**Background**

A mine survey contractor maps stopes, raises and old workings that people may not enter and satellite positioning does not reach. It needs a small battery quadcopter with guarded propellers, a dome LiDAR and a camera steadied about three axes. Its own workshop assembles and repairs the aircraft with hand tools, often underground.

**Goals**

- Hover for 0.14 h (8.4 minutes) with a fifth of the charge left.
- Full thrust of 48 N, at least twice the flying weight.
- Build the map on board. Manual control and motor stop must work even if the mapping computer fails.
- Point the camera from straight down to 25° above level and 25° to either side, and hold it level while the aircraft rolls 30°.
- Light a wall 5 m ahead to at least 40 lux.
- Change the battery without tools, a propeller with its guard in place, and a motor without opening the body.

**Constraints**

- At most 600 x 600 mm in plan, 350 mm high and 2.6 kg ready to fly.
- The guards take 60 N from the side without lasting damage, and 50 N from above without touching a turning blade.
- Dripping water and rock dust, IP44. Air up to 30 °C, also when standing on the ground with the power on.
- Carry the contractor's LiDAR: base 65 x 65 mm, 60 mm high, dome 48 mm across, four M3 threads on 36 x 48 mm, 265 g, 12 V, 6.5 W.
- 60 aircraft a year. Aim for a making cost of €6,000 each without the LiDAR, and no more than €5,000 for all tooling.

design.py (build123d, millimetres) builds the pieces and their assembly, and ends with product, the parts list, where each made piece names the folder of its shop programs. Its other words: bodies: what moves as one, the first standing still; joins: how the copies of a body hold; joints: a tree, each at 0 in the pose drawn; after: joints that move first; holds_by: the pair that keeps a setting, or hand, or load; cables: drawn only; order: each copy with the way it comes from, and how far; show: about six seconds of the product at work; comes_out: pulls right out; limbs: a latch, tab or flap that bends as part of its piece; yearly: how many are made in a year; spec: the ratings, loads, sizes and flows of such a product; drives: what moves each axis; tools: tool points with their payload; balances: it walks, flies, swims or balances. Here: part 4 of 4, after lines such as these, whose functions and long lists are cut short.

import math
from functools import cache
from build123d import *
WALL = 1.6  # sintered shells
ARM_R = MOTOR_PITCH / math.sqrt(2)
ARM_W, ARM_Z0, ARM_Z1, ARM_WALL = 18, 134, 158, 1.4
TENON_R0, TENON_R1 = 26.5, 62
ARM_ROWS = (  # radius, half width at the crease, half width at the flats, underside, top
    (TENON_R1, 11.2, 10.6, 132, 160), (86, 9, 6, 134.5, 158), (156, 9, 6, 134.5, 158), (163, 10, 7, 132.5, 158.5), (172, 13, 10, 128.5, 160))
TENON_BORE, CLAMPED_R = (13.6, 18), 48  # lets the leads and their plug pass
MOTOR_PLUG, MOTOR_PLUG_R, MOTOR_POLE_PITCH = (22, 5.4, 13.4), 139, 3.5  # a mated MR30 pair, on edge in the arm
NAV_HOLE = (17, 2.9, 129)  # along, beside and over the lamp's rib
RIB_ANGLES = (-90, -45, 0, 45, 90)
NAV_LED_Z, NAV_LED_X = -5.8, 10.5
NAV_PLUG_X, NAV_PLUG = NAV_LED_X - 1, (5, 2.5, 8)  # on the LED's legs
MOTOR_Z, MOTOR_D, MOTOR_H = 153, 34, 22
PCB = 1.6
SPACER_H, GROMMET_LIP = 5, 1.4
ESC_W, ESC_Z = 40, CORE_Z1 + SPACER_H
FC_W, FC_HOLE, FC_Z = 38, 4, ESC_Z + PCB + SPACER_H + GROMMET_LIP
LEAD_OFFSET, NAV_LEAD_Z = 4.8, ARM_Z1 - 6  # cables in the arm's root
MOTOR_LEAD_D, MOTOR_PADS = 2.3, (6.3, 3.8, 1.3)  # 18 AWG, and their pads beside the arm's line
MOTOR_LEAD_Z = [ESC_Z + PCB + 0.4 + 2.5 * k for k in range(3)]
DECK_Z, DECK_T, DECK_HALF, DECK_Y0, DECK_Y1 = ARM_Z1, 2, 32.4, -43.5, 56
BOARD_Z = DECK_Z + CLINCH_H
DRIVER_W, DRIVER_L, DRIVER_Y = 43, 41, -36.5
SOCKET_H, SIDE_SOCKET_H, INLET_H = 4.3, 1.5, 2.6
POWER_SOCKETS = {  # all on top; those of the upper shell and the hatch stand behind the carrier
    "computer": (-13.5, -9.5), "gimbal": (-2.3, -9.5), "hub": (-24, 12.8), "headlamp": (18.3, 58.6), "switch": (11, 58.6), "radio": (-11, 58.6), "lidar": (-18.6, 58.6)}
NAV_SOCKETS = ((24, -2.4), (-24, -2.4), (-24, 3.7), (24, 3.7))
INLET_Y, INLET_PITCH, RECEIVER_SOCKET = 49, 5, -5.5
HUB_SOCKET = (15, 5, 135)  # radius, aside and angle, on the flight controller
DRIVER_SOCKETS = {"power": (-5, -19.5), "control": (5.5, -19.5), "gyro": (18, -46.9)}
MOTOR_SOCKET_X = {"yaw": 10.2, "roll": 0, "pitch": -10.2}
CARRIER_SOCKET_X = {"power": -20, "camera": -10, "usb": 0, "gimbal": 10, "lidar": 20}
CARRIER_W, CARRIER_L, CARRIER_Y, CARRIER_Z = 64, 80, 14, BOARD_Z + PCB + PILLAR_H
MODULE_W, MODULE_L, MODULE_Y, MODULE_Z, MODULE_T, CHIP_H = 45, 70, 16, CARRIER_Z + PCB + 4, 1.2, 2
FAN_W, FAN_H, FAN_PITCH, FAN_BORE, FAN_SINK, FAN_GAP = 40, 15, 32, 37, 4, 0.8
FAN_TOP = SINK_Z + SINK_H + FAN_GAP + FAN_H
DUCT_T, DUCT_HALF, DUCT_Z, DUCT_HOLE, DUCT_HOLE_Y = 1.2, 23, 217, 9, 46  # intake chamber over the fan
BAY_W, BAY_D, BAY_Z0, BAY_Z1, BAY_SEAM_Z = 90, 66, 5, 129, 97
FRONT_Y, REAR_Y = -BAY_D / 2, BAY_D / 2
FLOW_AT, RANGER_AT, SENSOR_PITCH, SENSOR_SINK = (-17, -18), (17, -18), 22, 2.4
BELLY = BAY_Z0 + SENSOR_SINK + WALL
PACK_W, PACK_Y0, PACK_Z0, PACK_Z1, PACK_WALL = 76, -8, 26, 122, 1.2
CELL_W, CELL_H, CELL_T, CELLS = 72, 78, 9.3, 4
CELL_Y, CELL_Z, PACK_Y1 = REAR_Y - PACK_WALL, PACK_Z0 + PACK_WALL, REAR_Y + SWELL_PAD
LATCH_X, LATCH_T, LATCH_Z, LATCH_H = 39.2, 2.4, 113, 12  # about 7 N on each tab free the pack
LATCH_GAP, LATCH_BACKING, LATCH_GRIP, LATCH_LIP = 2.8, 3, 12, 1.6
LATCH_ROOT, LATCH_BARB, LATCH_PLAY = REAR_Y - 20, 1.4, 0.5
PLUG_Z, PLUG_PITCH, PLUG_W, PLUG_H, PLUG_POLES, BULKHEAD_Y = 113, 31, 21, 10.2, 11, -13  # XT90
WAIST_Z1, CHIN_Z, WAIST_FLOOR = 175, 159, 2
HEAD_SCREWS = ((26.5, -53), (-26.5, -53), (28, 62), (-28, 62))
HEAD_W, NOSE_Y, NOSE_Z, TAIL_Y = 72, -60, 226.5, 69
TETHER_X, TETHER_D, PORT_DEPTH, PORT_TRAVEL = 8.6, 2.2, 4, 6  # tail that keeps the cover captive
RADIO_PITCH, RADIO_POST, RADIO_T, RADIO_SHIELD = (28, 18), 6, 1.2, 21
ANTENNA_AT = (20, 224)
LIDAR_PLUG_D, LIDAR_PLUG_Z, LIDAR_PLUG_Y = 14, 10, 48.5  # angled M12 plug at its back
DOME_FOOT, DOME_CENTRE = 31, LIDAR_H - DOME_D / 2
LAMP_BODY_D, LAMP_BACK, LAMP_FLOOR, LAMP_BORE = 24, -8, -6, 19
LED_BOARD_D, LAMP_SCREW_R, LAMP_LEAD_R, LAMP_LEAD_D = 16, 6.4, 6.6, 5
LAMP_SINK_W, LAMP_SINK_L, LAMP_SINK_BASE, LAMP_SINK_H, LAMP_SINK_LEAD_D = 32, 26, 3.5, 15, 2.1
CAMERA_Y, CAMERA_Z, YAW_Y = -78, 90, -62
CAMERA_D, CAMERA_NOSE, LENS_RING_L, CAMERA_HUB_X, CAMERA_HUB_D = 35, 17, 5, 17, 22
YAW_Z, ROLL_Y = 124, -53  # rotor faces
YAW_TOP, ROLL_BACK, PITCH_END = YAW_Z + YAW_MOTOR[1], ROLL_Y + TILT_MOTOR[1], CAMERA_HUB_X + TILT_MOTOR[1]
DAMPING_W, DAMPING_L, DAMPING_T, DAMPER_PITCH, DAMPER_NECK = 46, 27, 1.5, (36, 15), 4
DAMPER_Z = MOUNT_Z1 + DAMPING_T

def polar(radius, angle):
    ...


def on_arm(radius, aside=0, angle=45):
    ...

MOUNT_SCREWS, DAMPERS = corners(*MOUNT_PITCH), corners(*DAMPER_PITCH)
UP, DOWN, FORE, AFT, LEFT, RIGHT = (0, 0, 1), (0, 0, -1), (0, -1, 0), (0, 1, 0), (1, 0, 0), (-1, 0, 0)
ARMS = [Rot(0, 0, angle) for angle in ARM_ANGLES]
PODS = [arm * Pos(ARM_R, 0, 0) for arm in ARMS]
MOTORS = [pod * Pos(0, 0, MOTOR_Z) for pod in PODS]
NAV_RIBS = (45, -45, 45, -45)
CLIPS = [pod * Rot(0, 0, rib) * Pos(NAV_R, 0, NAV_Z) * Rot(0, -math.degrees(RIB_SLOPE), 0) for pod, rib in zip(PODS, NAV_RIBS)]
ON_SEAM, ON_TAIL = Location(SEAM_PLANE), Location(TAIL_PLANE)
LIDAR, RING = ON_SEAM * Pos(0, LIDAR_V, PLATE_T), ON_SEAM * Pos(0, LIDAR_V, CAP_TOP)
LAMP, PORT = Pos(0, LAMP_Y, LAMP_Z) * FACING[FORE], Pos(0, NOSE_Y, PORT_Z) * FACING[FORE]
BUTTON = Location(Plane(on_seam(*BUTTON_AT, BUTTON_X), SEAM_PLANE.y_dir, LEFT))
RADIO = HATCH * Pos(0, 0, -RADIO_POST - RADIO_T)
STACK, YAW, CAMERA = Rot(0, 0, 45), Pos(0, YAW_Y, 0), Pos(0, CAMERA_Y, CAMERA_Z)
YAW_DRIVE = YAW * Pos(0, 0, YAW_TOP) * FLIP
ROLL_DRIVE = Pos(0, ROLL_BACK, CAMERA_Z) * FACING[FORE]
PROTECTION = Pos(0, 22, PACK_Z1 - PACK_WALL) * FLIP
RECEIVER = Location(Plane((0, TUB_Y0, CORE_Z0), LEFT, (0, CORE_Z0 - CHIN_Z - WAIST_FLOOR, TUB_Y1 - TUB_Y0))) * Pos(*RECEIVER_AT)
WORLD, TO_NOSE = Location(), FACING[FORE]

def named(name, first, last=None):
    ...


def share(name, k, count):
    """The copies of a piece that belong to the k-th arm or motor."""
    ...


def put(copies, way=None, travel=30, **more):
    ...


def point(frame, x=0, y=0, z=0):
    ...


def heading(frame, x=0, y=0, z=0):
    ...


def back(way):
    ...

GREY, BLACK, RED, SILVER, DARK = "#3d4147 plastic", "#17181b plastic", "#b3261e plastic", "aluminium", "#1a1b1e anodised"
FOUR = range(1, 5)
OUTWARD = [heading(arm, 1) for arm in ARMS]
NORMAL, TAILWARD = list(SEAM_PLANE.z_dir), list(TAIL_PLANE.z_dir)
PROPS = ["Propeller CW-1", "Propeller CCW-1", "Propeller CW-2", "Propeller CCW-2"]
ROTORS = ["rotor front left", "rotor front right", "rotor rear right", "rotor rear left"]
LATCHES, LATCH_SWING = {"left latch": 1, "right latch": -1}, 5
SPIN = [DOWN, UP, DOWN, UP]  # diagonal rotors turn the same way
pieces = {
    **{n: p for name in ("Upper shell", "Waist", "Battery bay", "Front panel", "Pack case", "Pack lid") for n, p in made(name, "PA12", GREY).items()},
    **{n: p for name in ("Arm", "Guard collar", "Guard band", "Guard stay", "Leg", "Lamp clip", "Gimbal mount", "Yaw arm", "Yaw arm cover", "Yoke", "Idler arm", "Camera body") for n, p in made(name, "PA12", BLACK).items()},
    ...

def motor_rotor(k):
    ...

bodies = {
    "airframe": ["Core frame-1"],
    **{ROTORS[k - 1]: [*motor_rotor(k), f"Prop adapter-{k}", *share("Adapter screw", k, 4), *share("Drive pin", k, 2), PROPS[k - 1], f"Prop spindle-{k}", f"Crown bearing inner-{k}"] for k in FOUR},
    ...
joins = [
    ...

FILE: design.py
    # each strip sticks to its groove only; upper shell, LiDAR plate, top cap, guard ring and lamp are held by their screws alone, and come off for service
    ["Waist gasket-1", "Waist-1", "glue"], ["LiDAR gasket-1", "Upper shell-1", "glue"],
    ["Lamp lead sleeve-1", "Lamp heat sink-1", "glue"],  # a drop of epoxy
    ["Outer hoop-1", "Inner hoop-1", "weld"],  # one resistance weld where the wires cross
    ["Lamp window-1", "Lamp bezel-1", "glue"], ["Lamp optic-1", "Headlamp LED-1", "glue"], ["Outer hoop-1", "Guard ring-1", "glue"], ["Inner hoop-1", "Guard ring-1", "glue"],
    ["Side cap-1", "Yoke-1", "glue"], ["Side cap-2", "Idler arm-1", "glue"], ["Yaw arm cover-1", "Yaw arm-1", "glue"],  # adhesive film; they are prised off to reach the screws
    ["Bearing cup-1", "Camera body-1", "glue"], ["Pitch bearing outer-1", "Bearing cup-1", "press"],
    ["Lens ring-1", "Camera body-1", "glue"], ["Cover lens-1", "Lens ring-1", "glue"],
]


def arm_steps(k):
    motor = [f"Motor stator-{k}", f"Motor winding-{k}", *share("Motor bearing outer", k, 2), *motor_rotor(k)]
    return [
        {"group": f"adapter {k}", "steps": [put(f"Prop adapter-{k}"), put(share("Drive pin", k, 2), UP, 20)]},
        {"group": f"arm {k}", "steps": [
            put(f"Arm-{k}"), put(f"Leg nut-{k}", UP, 50), put(share("Motor limiter", k, 4), UP, 25), put(f"Motor plug-{k}", path=[[0, 0, 3], heading(ARMS[k - 1], -MOTOR_PLUG_R)]), put(motor, UP),
            put(f"Lead foam-{k}", back(OUTWARD[k - 1]), 25), put(f"Arm gasket-{k}", back(OUTWARD[k - 1]), 40),
            put(share("Motor washer", k, 4), DOWN), put(share("Motor screw", k, 4), DOWN, 35), put(f"@adapter {k}", UP, 10), put(share("Adapter screw", k, 4), UP)]},
        put(f"@arm {k}", OUTWARD[k - 1], 60), put(share("Arm limiter", k, 2), UP, 50)]


def cage_steps(k):
    clip = CLIPS[k - 1]
    ribs = [put(rib, heading(PODS[k - 1], *polar(1, angle)), 12) for rib, angle in zip(share("Guard rib", k, 5), RIB_ANGLES)]
    return [
        {"group": f"lamp {k}", "steps": [put(f"Lamp clip-{k}"), put(f"Position lamp-{k}", heading(clip, 1), 12), put(f"Lamp plug-{k}", heading(clip, -1), 28)]},
        {"group": f"cage {k}", "steps": [
            put(f"Guard collar-{k}"), ribs[0], put(f"Guard crown-{k}", back(ribs[0]["from"]), 8), *ribs[1:], put(f"Guard band-{k}", UP, 50), put(f"Guard stay-{k}", UP, 10)]},
        put(f"@cage {k}", OUTWARD[k - 1], 200), put(f"Leg-{k}", DOWN, 25), put(f"Leg washer-{k}", DOWN, 125), put(f"Leg screw-{k}", DOWN, 140), put(f"Foot-{k}", DOWN, 10),
        put(f"@lamp {k}", heading(clip, z=-1), 12)]


def propeller_steps(k):
    """The propellers go in after the cages, by the cages' open sides, as they are changed in the field."""
    inward = -math.copysign(1, PODS[k - 1].position.Y)
    return [
        put(PROPS[k - 1], path=[[0, 0, 3], [0, 100 * inward, 0], [0, 0, 4], [0, 65 * inward, 0], [0, 0, 40]]), put(f"Prop spindle-{k}", UP, 35),
        {"group": f"crown cap {k}", "steps": [put(f"Crown cap-{k}"), put([f"Crown bearing outer-{k}", f"Crown bearing inner-{k}"], DOWN, 6)]}, put(f"@crown cap {k}", UP, 12)]


order = [
    put("Battery bay-1"), put(named("Bay insert", 1, 4), UP, 10), put(named("Panel insert", 1, 2), FORE, 10),
    put(["Flow sensor-1", "Rangefinder-1"], FORE), put(named("Sensor screw", 1, 4), DOWN, 10), put("Belly pad-1", DOWN, 5),
    put("Waist-1", UP, 10), put("Receiver-1", UP, 35), put("Core frame-1", UP, 55), put(named("Bay screw", 1, 4), UP, 60),
    {"group": "speed controller", "steps": [put("Speed controller-1"), put("Capacitor-1", DOWN, 5)]},
    {"group": "flight controller", "steps": [put("Flight controller-1"), put(named("Grommet", 1, 4), UP, 6)]},
    # all leads are soldered to the speed controller on the bench; the battery socket hangs on two of them, passes the window end first, and is screwed on through the open front
    put(named("Stack spacer", 1, 4), UP, 50), put("@speed controller", UP, 60), put("Battery socket-1", FORE), put(named("Socket screw", 1, 2), FORE),
    put(named("Stack spacer", 5, 8), UP, 50), put("@flight controller", UP, 40), put(named("Stack screw", 1, 4), UP, 55),
    {"group": "panel", "steps": [put("Front panel-1"), put("Vent mesh-1", AFT, 5)]}, put("@panel", FORE, 10), put(named("Panel screw", 1, 2), FORE, 10),
    *[step for k in FOUR for step in arm_steps(k)],
    {"group": "deck", "steps": [put("Deck-1"), put(named("Clinch standoff", 1, 8), DOWN, 10)]}, put("@deck", UP), put(named("Arm screw", 1, 8), UP, 55),
    {"group": "lens", "steps": [put("Lens ring-1"), put("Cover lens-1", FORE, 6), put("Camera module-1", AFT, 22), put(named("Camera screw", 1, 2), AFT, 10)]},
    {"group": "pitch bearing", "steps": [put("Bearing cup-1"), put(["Pitch bearing inner-1", "Pitch bearing outer-1"], RIGHT, 8)]},
    {"group": "camera", "steps": [
        put("Camera body-1"), put(["Tilt stator-2", "Tilt rotor-2"], LEFT, 8), put(share("Rotor screw", 3, 4), RIGHT, 45), put("@pitch bearing", RIGHT, 8),
        put("@lens", FORE, 22)]},
    {"group": "gimbal", "steps": [
        put("Yaw arm-1"), put(["Yaw stator-1", "Yaw rotor-1"], UP, 8), put(share("Rotor screw", 1, 4), DOWN, 50), put(["Tilt stator-1", "Tilt rotor-1"], FORE), put(share("Stator screw", 2, 4), AFT, 12),
        put("Yoke-1", FORE), put(share("Rotor screw", 2, 4), FORE, 50), put("@camera", RIGHT, 55), put(share("Stator screw", 3, 4), LEFT, 12), put("Side cap-1", LEFT, 5),
        # the pin sits in its bearing, and its screw is tightened only when the arm is fast
        put("Idler pin-1", RIGHT, 12), put("Idler arm-1", RIGHT, 15), put(named("Yoke screw", 1, 2), RIGHT, 20), put("Idler screw-1", RIGHT, 12), put("Side cap-2", RIGHT, 5),
        put("Yaw arm cover-1", AFT, 5), put("Gimbal mount-1", UP, 15), put(share("Stator screw", 1, 4), UP, 20),
        put("Damping plate-1", UP, 5), put(named("Mount screw", 1, 4), UP, 10), put(named("Damper", 1, 4), UP, 6)]},
    # the gimbal is buttoned in, pinned and plugged in while the waist is still open
    put("@gimbal", DOWN, 8), put(named("Drop pin", 1, 4), DOWN, 25),
    *[put(f"Drop pin ring-{k}", path=[[0, 5, 0], [-x / 2, 0, 0], [0, DAMPER_PITCH[1] / 2 - y, 0], [0, 0, 20]]) for k, (x, y) in zip(FOUR, DAMPERS)], put("Chin grommet-1", UP, 5),
    put(["Gimbal board-1", "Power board-1"], UP, 20), put(named("Board screw", 1, 4), UP, 20), put(named("Pillar", 1, 4), UP, 20), put("Carrier-1", UP, 10), put(named("Board screw", 5, 8), UP, 15),
    put("Computer module-1", UP, 10), put(named("Module screw", 1, 2), UP, 10),
    {"group": "cooler", "steps": [put("Heat sink-1"), put("Thermal pad-1", DOWN, 5)]}, put("@cooler", UP, 10), put(named("Sink screw", 1, 4), UP, 20),
    {"group": "lidar", "steps": [put("LiDAR plate-1"), put(["LiDAR body-1", "LiDAR dome-1", "LiDAR scanner-1"], NORMAL, 12), put(named("LiDAR screw", 1, 4), back(NORMAL), 12)]},
    {"group": "hoops", "steps": [put("Inner hoop-1"), put("Outer hoop-1", NORMAL, 55)]},
    {"group": "guard", "steps": [put("Guard ring-1"), put("@hoops", NORMAL, 10), put("Dome seal-1", back(NORMAL), 5)]},
    {"group": "cap", "steps": [put("Top cap-1"), put("@guard", NORMAL, 10), put(named("Ring screw", 1, 4), back(NORMAL), 35), put(named("Shoulder mesh", 1, 2), back(NORMAL))]},
    {"group": "lamp cooler", "steps": [put("Lamp heat sink-1"), put("Lamp lead sleeve-1", FORE, 20)]},
    {"group": "bezel", "steps": [put("Lamp bezel-1"), put("Lamp window-1", FORE, 5)]},
    {"group": "head", "steps": [
        put("Upper shell-1"), put(named("Shell insert", 1, 4), DOWN, 10), put(named("Small insert", 1, 4), TAILWARD, 10), put(named("Fan insert", 1, 4), DOWN, 60),
        put("Antenna-1", path=[[-4, 0, 0], [0, 0, -60]]), put("Antenna-2", path=[[4, 0, 0], [0, 0, -60]]), put("Safety switch-1", LEFT, 12), put("USB socket-1", FORE, 12), put("Port cover-1", FORE, 15),
        put("@lamp cooler", path=[[0, 5, 0], [0, 0, -60]]), put("Lamp seal-1", FORE, 5),
        put("Lamp housing-1", FORE, 10), put("Headlamp LED-1", FORE, 12), put(named("Lamp screw", 1, 2), FORE, 20), put("Lamp optic-1", FORE, 12), put("@bezel", FORE, 8),
        put("LiDAR gasket-1", path=[heading(ON_SEAM, y=-0.5, z=0.5), heading(ON_SEAM, y=-5, z=5), heading(ON_SEAM, z=30)]),
        put("@lidar", path=[heading(ON_SEAM, z=2), heading(ON_SEAM, y=-11), heading(ON_SEAM, z=30)]), put("@cap", NORMAL, 65), put(named("Cap screw", 1, 4), back(NORMAL), 90),
        put("Duct grommet-1", DOWN, 50), put("Fan-1", DOWN, 60), put(named("Fan screw", 1, 4), DOWN, 65), put("Intake mesh-1", TAILWARD, 5)]},
    put("Waist gasket-1", UP, 45), put("@head", UP, 60), *[put(f"Shell screw-{k}", path=[[0, 0, -55], [2 * x, 0, 0]]) for k, (x, _) in zip(FOUR, HEAD_SCREWS)],
    {"group": "hatch", "steps": [
        put("Service hatch-1"), put(named("Radio standoff", 1, 4), TAILWARD, 8), put("Radio pad-1", back(TAILWARD), 8), put("Radio-1", back(TAILWARD), 8), put(named("Radio screw", 1, 4), back(TAILWARD), 12)]},
    put("Hatch gasket-1", TAILWARD, 5), put("@hatch", TAILWARD, 20), put(named("Hatch screw", 1, 4), TAILWARD, 10),
    *[step for k in FOUR for step in cage_steps(k)], put(named("Band screw", 1, 4), UP, 15), put(named("Band nut", 1, 4), DOWN, 10),
    *[step for k in FOUR for step in propeller_steps(k)],
    {"group": "pack lid", "steps": [put("Pack lid-1"), put("Battery plug-1", AFT, 20)]},
    {"group": "pack", "steps": [put("Pack case-1"), put("Swell pad-1", FORE, 50), *(put(f"Cell-{k}", FORE, 45) for k in FOUR), put("Protection board-1", FORE, 45), put("@pack lid", FORE, 12)]},
    put("@pack", AFT, 60),
]


def via(place, way, frame=WORLD, body="airframe"):
    return [body, point(frame, *place), list(Vector(*heading(frame, *way)).normalized())]


def cable(d, *through, finish="black rubber"):
    return {"d": d, "finish": finish, "through": list(through)}


def pair(d, *through, aside=LEFT, plus=RED):
    """Supply and return, side by side."""
    def core(shift):
        return [[body, list(Vector(at) + shift * Vector(way).cross(Vector(aside).cross(Vector(way))).normalized()), way] for body, at, way in through]
    return [cable(d, *core(0.52 * d), finish=plus), cable(d, *core(-0.52 * d))]


ESC_TOP, FC_TOP, BOARD_TOP, CARRIER_TOP, CELL_TOP = ESC_Z + PCB, FC_Z + PCB, BOARD_Z + PCB, CARRIER_Z + PCB, CELL_Z + CELL_H
FC_MOUTH, OVER_SOCKETS, UNDER_BOARD = FC_W / 2 - 0.8, BOARD_TOP + SOCKET_H + 5.4, BOARD_Z - 3
GIMBAL_LEAD_D, VIDEO_LEAD_D, GYRO_LEAD_D = 1.4, 1.5, 1  # loose bundles: six PTFE cores of 0.45, sixteen micro-coaxial cores of 0.3, four cores of 0.4


def outlet(name, way=UP):
    return via((*{**POWER_SOCKETS, **DRIVER_SOCKETS}[name], BOARD_TOP + SOCKET_H), way)


def carrier(name, way=AFT):
    return via((CARRIER_SOCKET_X[name], CARRIER_Y - CARRIER_L / 2 + 1, CARRIER_TOP + 2), way)


def beside_module(side):
    return [via((side * x, y, CARRIER_TOP + 2), AFT) for x, y in ((29.4, MODULE_Y + 3.5), (31.8, 31), (31.8, 36))]


def cell_tab(k, side):
    y = CELL_Y - (k + 0.5) * CELL_T
    return cable(0.6, via((side * 28, y, CELL_TOP), UP, body="battery"), via((side * 28, 5 * k - 8, PCB), DOWN, PROTECTION, "battery"), finish=SILVER)


def motor_leads(arm):
    """From the speed controller's pads past the limiters to the plug, and from the plug up to the stator."""
    half, leads = MOTOR_PLUG[0] / 2, []
    for k, aside in enumerate(MOTOR_PADS):
        z, pole = MOTOR_LEAD_Z[k], ARM_ROWS[1][3] + ARM_WALL + MOTOR_PLUG[2] / 2 + (k - 1) * MOTOR_POLE_PITCH
        rise, across_slot = MOTOR_Z - pole, 2.4 * (k - 1)
        inboard = ((ESC_W / 2 - 5, aside, ESC_TOP + 0.2 + MOTOR_LEAD_D / 2), (TENON_R0 + 2.5, LEAD_OFFSET, z), (CLAMPED_R, LEAD_OFFSET, z), (88, 0, pole), (MOTOR_PLUG_R - half, 0, pole))
        leads += [cable(MOTOR_LEAD_D, *(via(place, LEFT, arm) for place in inboard)),
                  cable(MOTOR_LEAD_D, via((MOTOR_PLUG_R + half, 0, pole), LEFT, arm), via((ARM_R - 13.5 - rise, across_slot / 2, pole), LEFT, arm), via((ARM_R - 13.5, across_slot, MOTOR_Z), UP, arm))]
    return leads


def round_edge(x, y):
    """From a socket on top of the power board, down its side notch and in under it."""
    s = math.copysign(1, x)
    return [via((x, y, BOARD_TOP + SOCKET_H), UP), via((x + s * 3.7, y, BOARD_TOP + SOCKET_H + 3.7), (s, 0, 0)), via((x + s * 7.4, y, BOARD_TOP + SOCKET_H), DOWN),
            via((x + s * 7.4, y, UNDER_BOARD + 4), DOWN), via((x + s * 3.4, y, UNDER_BOARD), (-s, 0, 0))]


def lamp_leads(arm, pod, clip, angle, socket):
    side, rib, (along, beside, z) = math.copysign(1, angle), pod * Rot(0, 0, angle), NAV_HOLE
    return pair(0.8, *round_edge(*socket), via((8, -LEAD_OFFSET, DECK_Z), DOWN, arm), via((14, -LEAD_OFFSET, NAV_LEAD_Z + 2.5), LEFT, arm), via((30, -LEAD_OFFSET, NAV_LEAD_Z), LEFT, arm), via((48, -LEAD_OFFSET, NAV_LEAD_Z), LEFT, arm),
                via((88, 0, NAV_LEAD_Z), LEFT, arm), via((-40, 0, NAV_LEAD_Z), LEFT, pod), via((-25, side * 5.5, 147), (1, 0, -0.5), pod), via((-13, side * 6, 142), (1, 0, -0.25), pod),
                via((along - 5, side * beside, z + 5), (1, 0, -1), rib), via((along + 3, side * beside, z - 3), (1, 0, -1), rib),
                via((31, side * beside, 121.3), (1, 0, -0.05), rib), via((45, 0, 122.3), (1, 0, 0.28), rib), via((-15, 0, NAV_LED_Z), LEFT, clip),
                via((NAV_PLUG_X - NAV_PLUG[2], 0, NAV_LED_Z), LEFT, clip), aside=heading(pod, *polar(1, 90 + angle / 2)), plus="black rubber")


def belly_leads(at, top, arm):
    return pair(0.9, via((*at, BELLY + top), UP), via((at[0], at[1] - 2, PLUG_Z), UP), via((21.5, 0, BAY_Z1 - 2), UP, arm), via((21.5, -1.6, ESC_TOP), UP, arm), via((21.5, -1, FC_TOP - 1.8), UP, arm), via((FC_MOUTH, 0, FC_TOP + SIDE_SOCKET_H), RIGHT, arm),
                aside=heading(arm, y=1))


def gimbal_socket(axis):
    return via((MOTOR_SOCKET_X[axis], DRIVER_Y - DRIVER_L / 2 + 0.8, BOARD_TOP + SIDE_SOCKET_H), FORE)


def through_chin(angle):
    """Five leads lie in a ring in the grommet."""
    return [via((*polar(1.3, angle), z), DOWN, YAW) for z in (CHIN_Z + WAIST_FLOOR + GROMMET_LIP, CHIN_Z - GROMMET_LIP)]


def through_yaw(x, y):
    """Down the hollow shaft, where the cables twist, and along the yaw arm to its back."""
    return [via((x, y, DAMPER_Z), DOWN, YAW), via((x, y, YAW_TOP), DOWN, YAW), *(via((x, *place), way, YAW, "yaw link") for place, way in (
        ((y, YAW_Z - 2), DOWN), ((y + 5, YAW_Z - 7), AFT), ((15.5, YAW_Z - 7), AFT), ((21.2, YAW_Z - 12.7), DOWN)))]


def through_roll(x, z):
    """Through the hollow shaft and along the yoke to the back of the pitch motor."""
    back_of_motor = ROLL_BACK - CAMERA_Y
    return [via((x, back_of_motor + 3.8, z + 5), DOWN, CAMERA, "yaw link"), via((-0.8, back_of_motor - 0.8, z), FORE, CAMERA, "yaw link"), *(via((*place, z), (*way, 0), CAMERA, "roll link") for place, way in (
        ((-1, 26.8), (0, -1)), ((4, 21.8), (1, 0)), ((18, 22.2), (1, 0)), ((24.8, 19.2), (0.6, -0.8)), ((28.3, 12), (0.15, -1))))]


def into_camera(z):
    """Through the pitch motor's hollow shaft to the camera module."""
    return [via((28.6, 4.6, z), FORE, CAMERA, "roll link"), via((24, 0, z), RIGHT, CAMERA, "roll link"), via((CAMERA_HUB_X - 2, 0, z), RIGHT, CAMERA, "camera"), via((9.5, 0, z), RIGHT, CAMERA, "camera")]


def from_lidar(x):
    """From the LiDAR's plug, behind the fan and down through the grommet."""
    return [via((x, LIDAR_PLUG_Y - 3, LIDAR_PLUG_Z - LIDAR_PLUG_D / 2), DOWN, LIDAR), via((x, 36, 240), (0, 1, -0.5)),
            *(via((x, DUCT_HOLE_Y, z), DOWN) for z in (DUCT_Z + 9, DUCT_Z - GROMMET_LIP))]


def beside_radio(side, y=55.8):
    return via((side * 19.6, y, CARRIER_TOP), UP)


# Rails
#   Battery, 14.8 V (16.8 V full), 28 A in hover and 85 A at most, since the speed controller limits each channel to 20 A: four cells (125 A), their protection board (150 A),
#     XT90 (90 A) and two 12 AWG leads to the speed controller. Pulling the pack isolates the aircraft. The power board takes 4.5 A of it (XT30, fuse 6.3 A).
#   12 V, 5 A, from the power board: computer with its fan 1.9 A, gimbal 1.3 A, LiDAR 0.55 A.
#   5 V, 3 A, from the power board: radio 0.6 A, flight controller with receiver and belly sensors 0.45 A, position lamps 4 x 15 mA. The computer feeds the camera, 5 V 0.3 A.
# Drivers and inputs
#   Rotor motors, 20 A at full thrust: one 35 A channel of the speed controller each, by three 18 AWG leads and an MR30 plug inside the arm; they are sensorless and have no brake.
#   Gimbal motors, 0.5 A: one DRV8313 each on the gimbal board; one six-core bundle carries a motor's phases and its encoder. The camera's inertial sensor: I2C straight to the gimbal board.
#   LiDAR with its scanner motor: 12 V from the power board, Ethernet to the carrier. Camera, radio, USB socket, fan and gimbal commands: the carrier.
#   Control receiver, flow sensor and rangefinder: serial ports of the flight controller, so that sticks, landing and motor kill need no computer.
#   Headlamp, 9 V 0.55 A: a step-down current regulator (HV9961) on the power board, dimmed by the flight controller. The fan, which runs whenever the pack is in, cools its heat sink.
#   Safety switch, latching: through the power board to the flight controller, where it disables the buffer of all four motor signals.
# Plugs that lie within each other's reach differ in series or poles
#   Behind the carrier: LiDAR JST GH 2, radio GH 3, headlamp SH 3 (28 AWG), safety switch SH 2; each bears 1 A.
#   Gimbal board: supply GH 4, commands SH 5, inertial sensor SH 4; the three motors' SH 6 share one pin-out.
# The contacts of gimbal motor and position lamp leads are latched into their keyed housings after threading; the camera's plug, 2 x 5 when folded along its lead, passes the hollow shafts.
cables = [
    *[cell_tab(k, side) for k in range(CELLS) for side in (1, -1)],
    *[lead for s, colour in ((1, RED), (-1, "black rubber")) for lead in (
        cable(4, via((s * PLUG_POLES / 2, 5, PCB + 2), (0, 1, 0.1), PROTECTION, "battery"), via((s * PLUG_POLES / 2, PACK_Y0 + 9, PLUG_Z), FORE, body="battery"), finish=colour),
        cable(4, via((s * PLUG_POLES / 2, BULKHEAD_Y - 6, PLUG_Z + 6.5), (0, 0.6, 1)), via((s * PLUG_POLES / 2, -7, ESC_Z), (0, 0.6, 1)), finish=colour))],
    *[cable(1.8, via((s * 5, 13, ESC_TOP + 1), AFT), via((s * 5, 34, ESC_TOP + 1), AFT), via((s * INLET_PITCH / 2, 56, 153.5), (0, 0.7, 0.7)), via((s * INLET_PITCH / 2, 63.6, BOARD_Z - 1.5), UP),
            via((s * INLET_PITCH / 2, INLET_Y + 9, BOARD_TOP + INLET_H), FORE), via((s * INLET_PITCH / 2, INLET_Y - 7, BOARD_TOP + INLET_H), FORE), finish=colour) for s, colour in ((-1, RED), (1, "black rubber"))],
    cable(1.1, via((FC_MOUTH, -LEAD_OFFSET, FC_TOP + SIDE_SOCKET_H), LEFT, STACK), via((23.2, -LEAD_OFFSET, (FC_TOP + ESC_TOP) / 2 + SIDE_SOCKET_H), DOWN, STACK),
          via((ESC_W / 2 - 0.5, -LEAD_OFFSET, ESC_TOP + SIDE_SOCKET_H), RIGHT, STACK)),
    *pair(1.2, *round_edge(*POWER_SOCKETS["hub"]), via((-21, 10.5, UNDER_BOARD), (1, -0.5, 0)), via((*on_arm(*HUB_SOCKET), FC_TOP + SOCKET_H + 3), DOWN), via((*on_arm(*HUB_SOCKET), FC_TOP + SOCKET_H), DOWN), aside=AFT),
    cable(1.4, via((FC_MOUTH, RECEIVER_SOCKET, FC_TOP + SIDE_SOCKET_H), LEFT, ARMS[2]), via((-11, 22, FC_TOP + SIDE_SOCKET_H), AFT), via((-13, 38, FC_TOP + 3), AFT), via((0, 0, 3), DOWN, RECEIVER)),
    *[lead for arm in ARMS for lead in motor_leads(arm)],
    *[lead for lamp in zip(ARMS, PODS, CLIPS, NAV_RIBS, NAV_SOCKETS) for lead in lamp_leads(*lamp)],
    *belly_leads(RANGER_AT, 10, ARMS[0]), *belly_leads(FLOW_AT, 8, ARMS[1]),
    *pair(1.5, outlet("computer"), via((-14.5, -15.5, OVER_SOCKETS + 0.6), (-0.3, -1, 0)), via((-19.5, -26, OVER_SOCKETS + 0.6), FORE), via((-20, -31.7, OVER_SOCKETS + 6.3), UP), carrier("power")),
    *pair(1.4, outlet("gimbal"), via((-3.65, -14.5, OVER_SOCKETS - 0.2), (-0.27, -1, 0)), outlet("power", DOWN)),
    cable(1.2, carrier("gimbal", FORE), via((10, -31, OVER_SOCKETS + 6), DOWN), via((7.5, -25, OVER_SOCKETS), (-0.5, 1, 0)), outlet("control", DOWN)),
    *pair(0.8, outlet("headlamp"), beside_radio(1), via((29, 41, 205), FORE), via((29, -12, 205), FORE), via((14, -24, 202), (-1, -0.3, -0.1)), via((0, -LAMP_LEAD_R, LAMP_BACK - LAMP_SINK_H - 2), UP, LAMP), via((0, -LAMP_LEAD_R, LAMP_FLOOR), UP, LAMP)),
    cable(2.5, via((0, 0, -10), DOWN, PORT), carrier("usb")),
    cable(2, *from_lidar(1), via((10, 45, 208.5), (1, -0.1, 0)), via((24, 34, 208.5), FORE), via((23, -24, 208.5), FORE), via((20.5, -33, 199.5), DOWN), carrier("lidar")),
    *pair(1, *from_lidar(-1), via((-12, 48.5, 203), (-1, 0.3, -0.7)), via((-19.6, 55.8, CARRIER_TOP), DOWN), outlet("lidar", DOWN), aside=AFT),
    *pair(0.9, *beside_module(-1), via((-27, 45, 200), UP), via((-19, 43.5, 212), (1, -0.3, 0.5)), via((-15, MODULE_Y + FAN_W / 2, FAN_TOP - FAN_H + 1.5), FORE), aside=(1, 0.3, -0.3)),
    cable(1.4, *beside_module(1), via((23, 44, 199), (-0.7, 0.3, 0.3)), via((-6, 1, 0), UP, RADIO)),
    *pair(1.2, outlet("radio"), via((8, -12, RADIO_T / 2), AFT, RADIO)),

    *[cable(1.1, via((-s * 8, 6, 0), DOWN, RADIO), via((s * 18, 47.5, 206), (s, 0, 0.4)), via((s * 29, 45, 217), (0.4 * s, -0.2, 1)), via((s * (HEAD_W / 2 - WALL - 0.9), ANTENNA_AT[0] + 17, ANTENNA_AT[1]), FORE)) for s in (1, -1)],
    *pair(0.9, outlet("switch"), via((16, 55.6, CARRIER_Z - 4), (0.4, 0, 1)), via((21, 53, 200), (0.3, -0.4, 1)), via((26.5, 42, 226), (0, -0.45, 1)), via((24.6, 30, 246), (0, -0.6, 0.8)), via((0, -2, -8.5), (0, 0.6, 0.8), BUTTON), aside=(0, 1, 0.5)),
    cable(GIMBAL_LEAD_D, gimbal_socket("yaw"), via((6, -61, 168), (-1, -0.1, -0.2)), *through_chin(18), via((0.6, 6.5, DAMPER_Z - 5), DOWN, YAW), via((0, 6.5, YAW_TOP), DOWN, YAW)),
    cable(GIMBAL_LEAD_D, gimbal_socket("roll"), *through_chin(90), *through_yaw(0, 1.4), via((0, 21.8, CAMERA_Z + 11.5), DOWN, YAW, "yaw link"), via((0, ROLL_BACK, CAMERA_Z + 7.5), FORE, body="yaw link")),
    cable(GIMBAL_LEAD_D, gimbal_socket("pitch"), via((-6, -61, 168), (1, -0.1, -0.2)), *through_chin(162), *through_yaw(-1.5, 0), *through_roll(-1.5, 1.3),
          via((PITCH_END, 6.4, 1.3), (-0.8, -0.6, 0), CAMERA, "roll link")),
    cable(VIDEO_LEAD_D, carrier("camera", FORE), via((-14, -44, 180), (-0.1, -0.8, -0.55)), via((-17, -57.5, 170), (0, -0.9, -0.4)), via((-8, -65, 168.6), (1, -0.05, 0)), *through_chin(234),
          *through_yaw(0, -1.4), *through_roll(0, -1.25), *into_camera(-1.25)),
    cable(GYRO_LEAD_D, outlet("gyro"), via((17.5, -50.4, BOARD_TOP + SOCKET_H + 3.3), FORE), via((16.5, -57.5, 170.5), (0, -0.8, -0.6)), via((8, -65, 168.6), (-1, -0.05, 0)), *through_chin(306),
          *through_yaw(1.5, 0), *through_roll(1.5, 0.05), *into_camera(0.05)),
]

product = {
    "name": "Underground mapping quadcopter",
    "yearly": 60,
    "pieces": pieces,
    "bodies": bodies,
    "joins": joins,
    "joints": [
        *[{"name": name, "type": "hinge", "on": "airframe", "moves": name, "at": point(motor), "axis": spin} for name, motor, spin in zip(ROTORS, MOTORS, SPIN)],
        {"name": "scanner", "type": "hinge", "on": "airframe", "moves": "scanner", "at": point(LIDAR, z=DOME_FOOT), "axis": NORMAL},
        {"name": "gimbal yaw", "type": "hinge", "on": "airframe", "moves": "yaw link", "at": point(YAW_DRIVE), "axis": UP, "range": [-30, 30]},
        {"name": "gimbal roll", "type": "hinge", "on": "yaw link", "moves": "roll link", "at": point(ROLL_DRIVE), "axis": FORE, "range": [-35, 35]},
        {"name": "gimbal pitch", "type": "hinge", "on": "roll link", "moves": "camera", "at": point(CAMERA), "axis": RIGHT, "range": [-90, 30]},
        {"name": "port cover", "type": "slide", "on": "airframe", "moves": "port cover", "at": point(PORT), "axis": FORE, "range": [0, PORT_TRAVEL], "holds_by": ["Port cover-1", "USB socket-1"]},
        {"name": "battery", "type": "slide", "on": "airframe", "moves": "battery", "at": [0, REAR_Y, PACK_Z0], "axis": AFT, "range": [0, 55], "comes_out": True,
         "after": dict.fromkeys(LATCHES, LATCH_SWING), "holds_by": ["Pack case-1", "Battery bay-1"]}],
    "limbs": [
        {"name": name, "of": "Pack case-1", "at": [s * (LATCH_X + LATCH_T / 2), LATCH_ROOT, LATCH_Z], "axis": [0, 0, s], "range": [0, LATCH_SWING],
         "box": [[x, y, z] for x, y, z in zip(sorted((s * (LATCH_X - 1), s * BAY_W / 2)), (LATCH_ROOT, REAR_Y + LATCH_GRIP + 1), (LATCH_Z - LATCH_H, LATCH_Z + LATCH_H))]}
        for name, s in LATCHES.items()],
    "drives": [  # all direct; a rotor gives 0.008 N m an ampere
        *[{"joint": ROTORS[k - 1], "by": [f"Motor stator-{k}", f"Motor bell-{k}"], "rated": 0.1, "peak": 0.15, "speed": 78000} for k in FOUR],
        {"joint": "scanner", "by": ["LiDAR body-1", "LiDAR scanner-1"], "rated": 0.005, "peak": 0.01, "speed": 3600},
        {"joint": "gimbal yaw", "by": ["Yaw stator-1", "Yaw rotor-1"], "rated": 0.02, "peak": 0.035, "speed": 100},
        {"joint": "gimbal roll", "by": ["Tilt stator-1", "Tilt rotor-1"], "rated": 0.01, "peak": 0.02, "speed": 100},
        {"joint": "gimbal pitch", "by": ["Tilt stator-2", "Tilt rotor-2"], "rated": 0.01, "peak": 0.02, "speed": 100}],
    "tools": [{"on": "Cover lens-1", "at": point(CAMERA, y=-CAMERA_NOSE), "payload_kg": 0}],
    "balances": True,
    "cables": cables,
    "order": order,
    "show": [
        {"move": {**dict.fromkeys(ROTORS, 900 * n), "scanner": 360 * n, "gimbal yaw": yaw, "gimbal roll": roll, "gimbal pitch": pitch}, "seconds": 1.3, "steady": True, "light": True}
        for n, (yaw, roll, pitch) in enumerate(((-30, 0, 25), (30, 0, 25), (15, 30, -30), (-10, -30, -90), (0, 0, 0)), 1)],
    "spec": {
        "grams": 2060,
        "size": [525, 525, 313], "volts": 14.8, "watts": 420, "run_hours": 0.14,
        "ip": 44,  # the shells' seams and the arms have gaskets, the vents have meshes, and the fan keeps the body above the outside pressure, so that the lower gaps blow outward
        "loads": [{"on": f"Motor stator-{k}", "newtons": 12, "way": UP} for k in FOUR]},  # full thrust, twice the weight
}
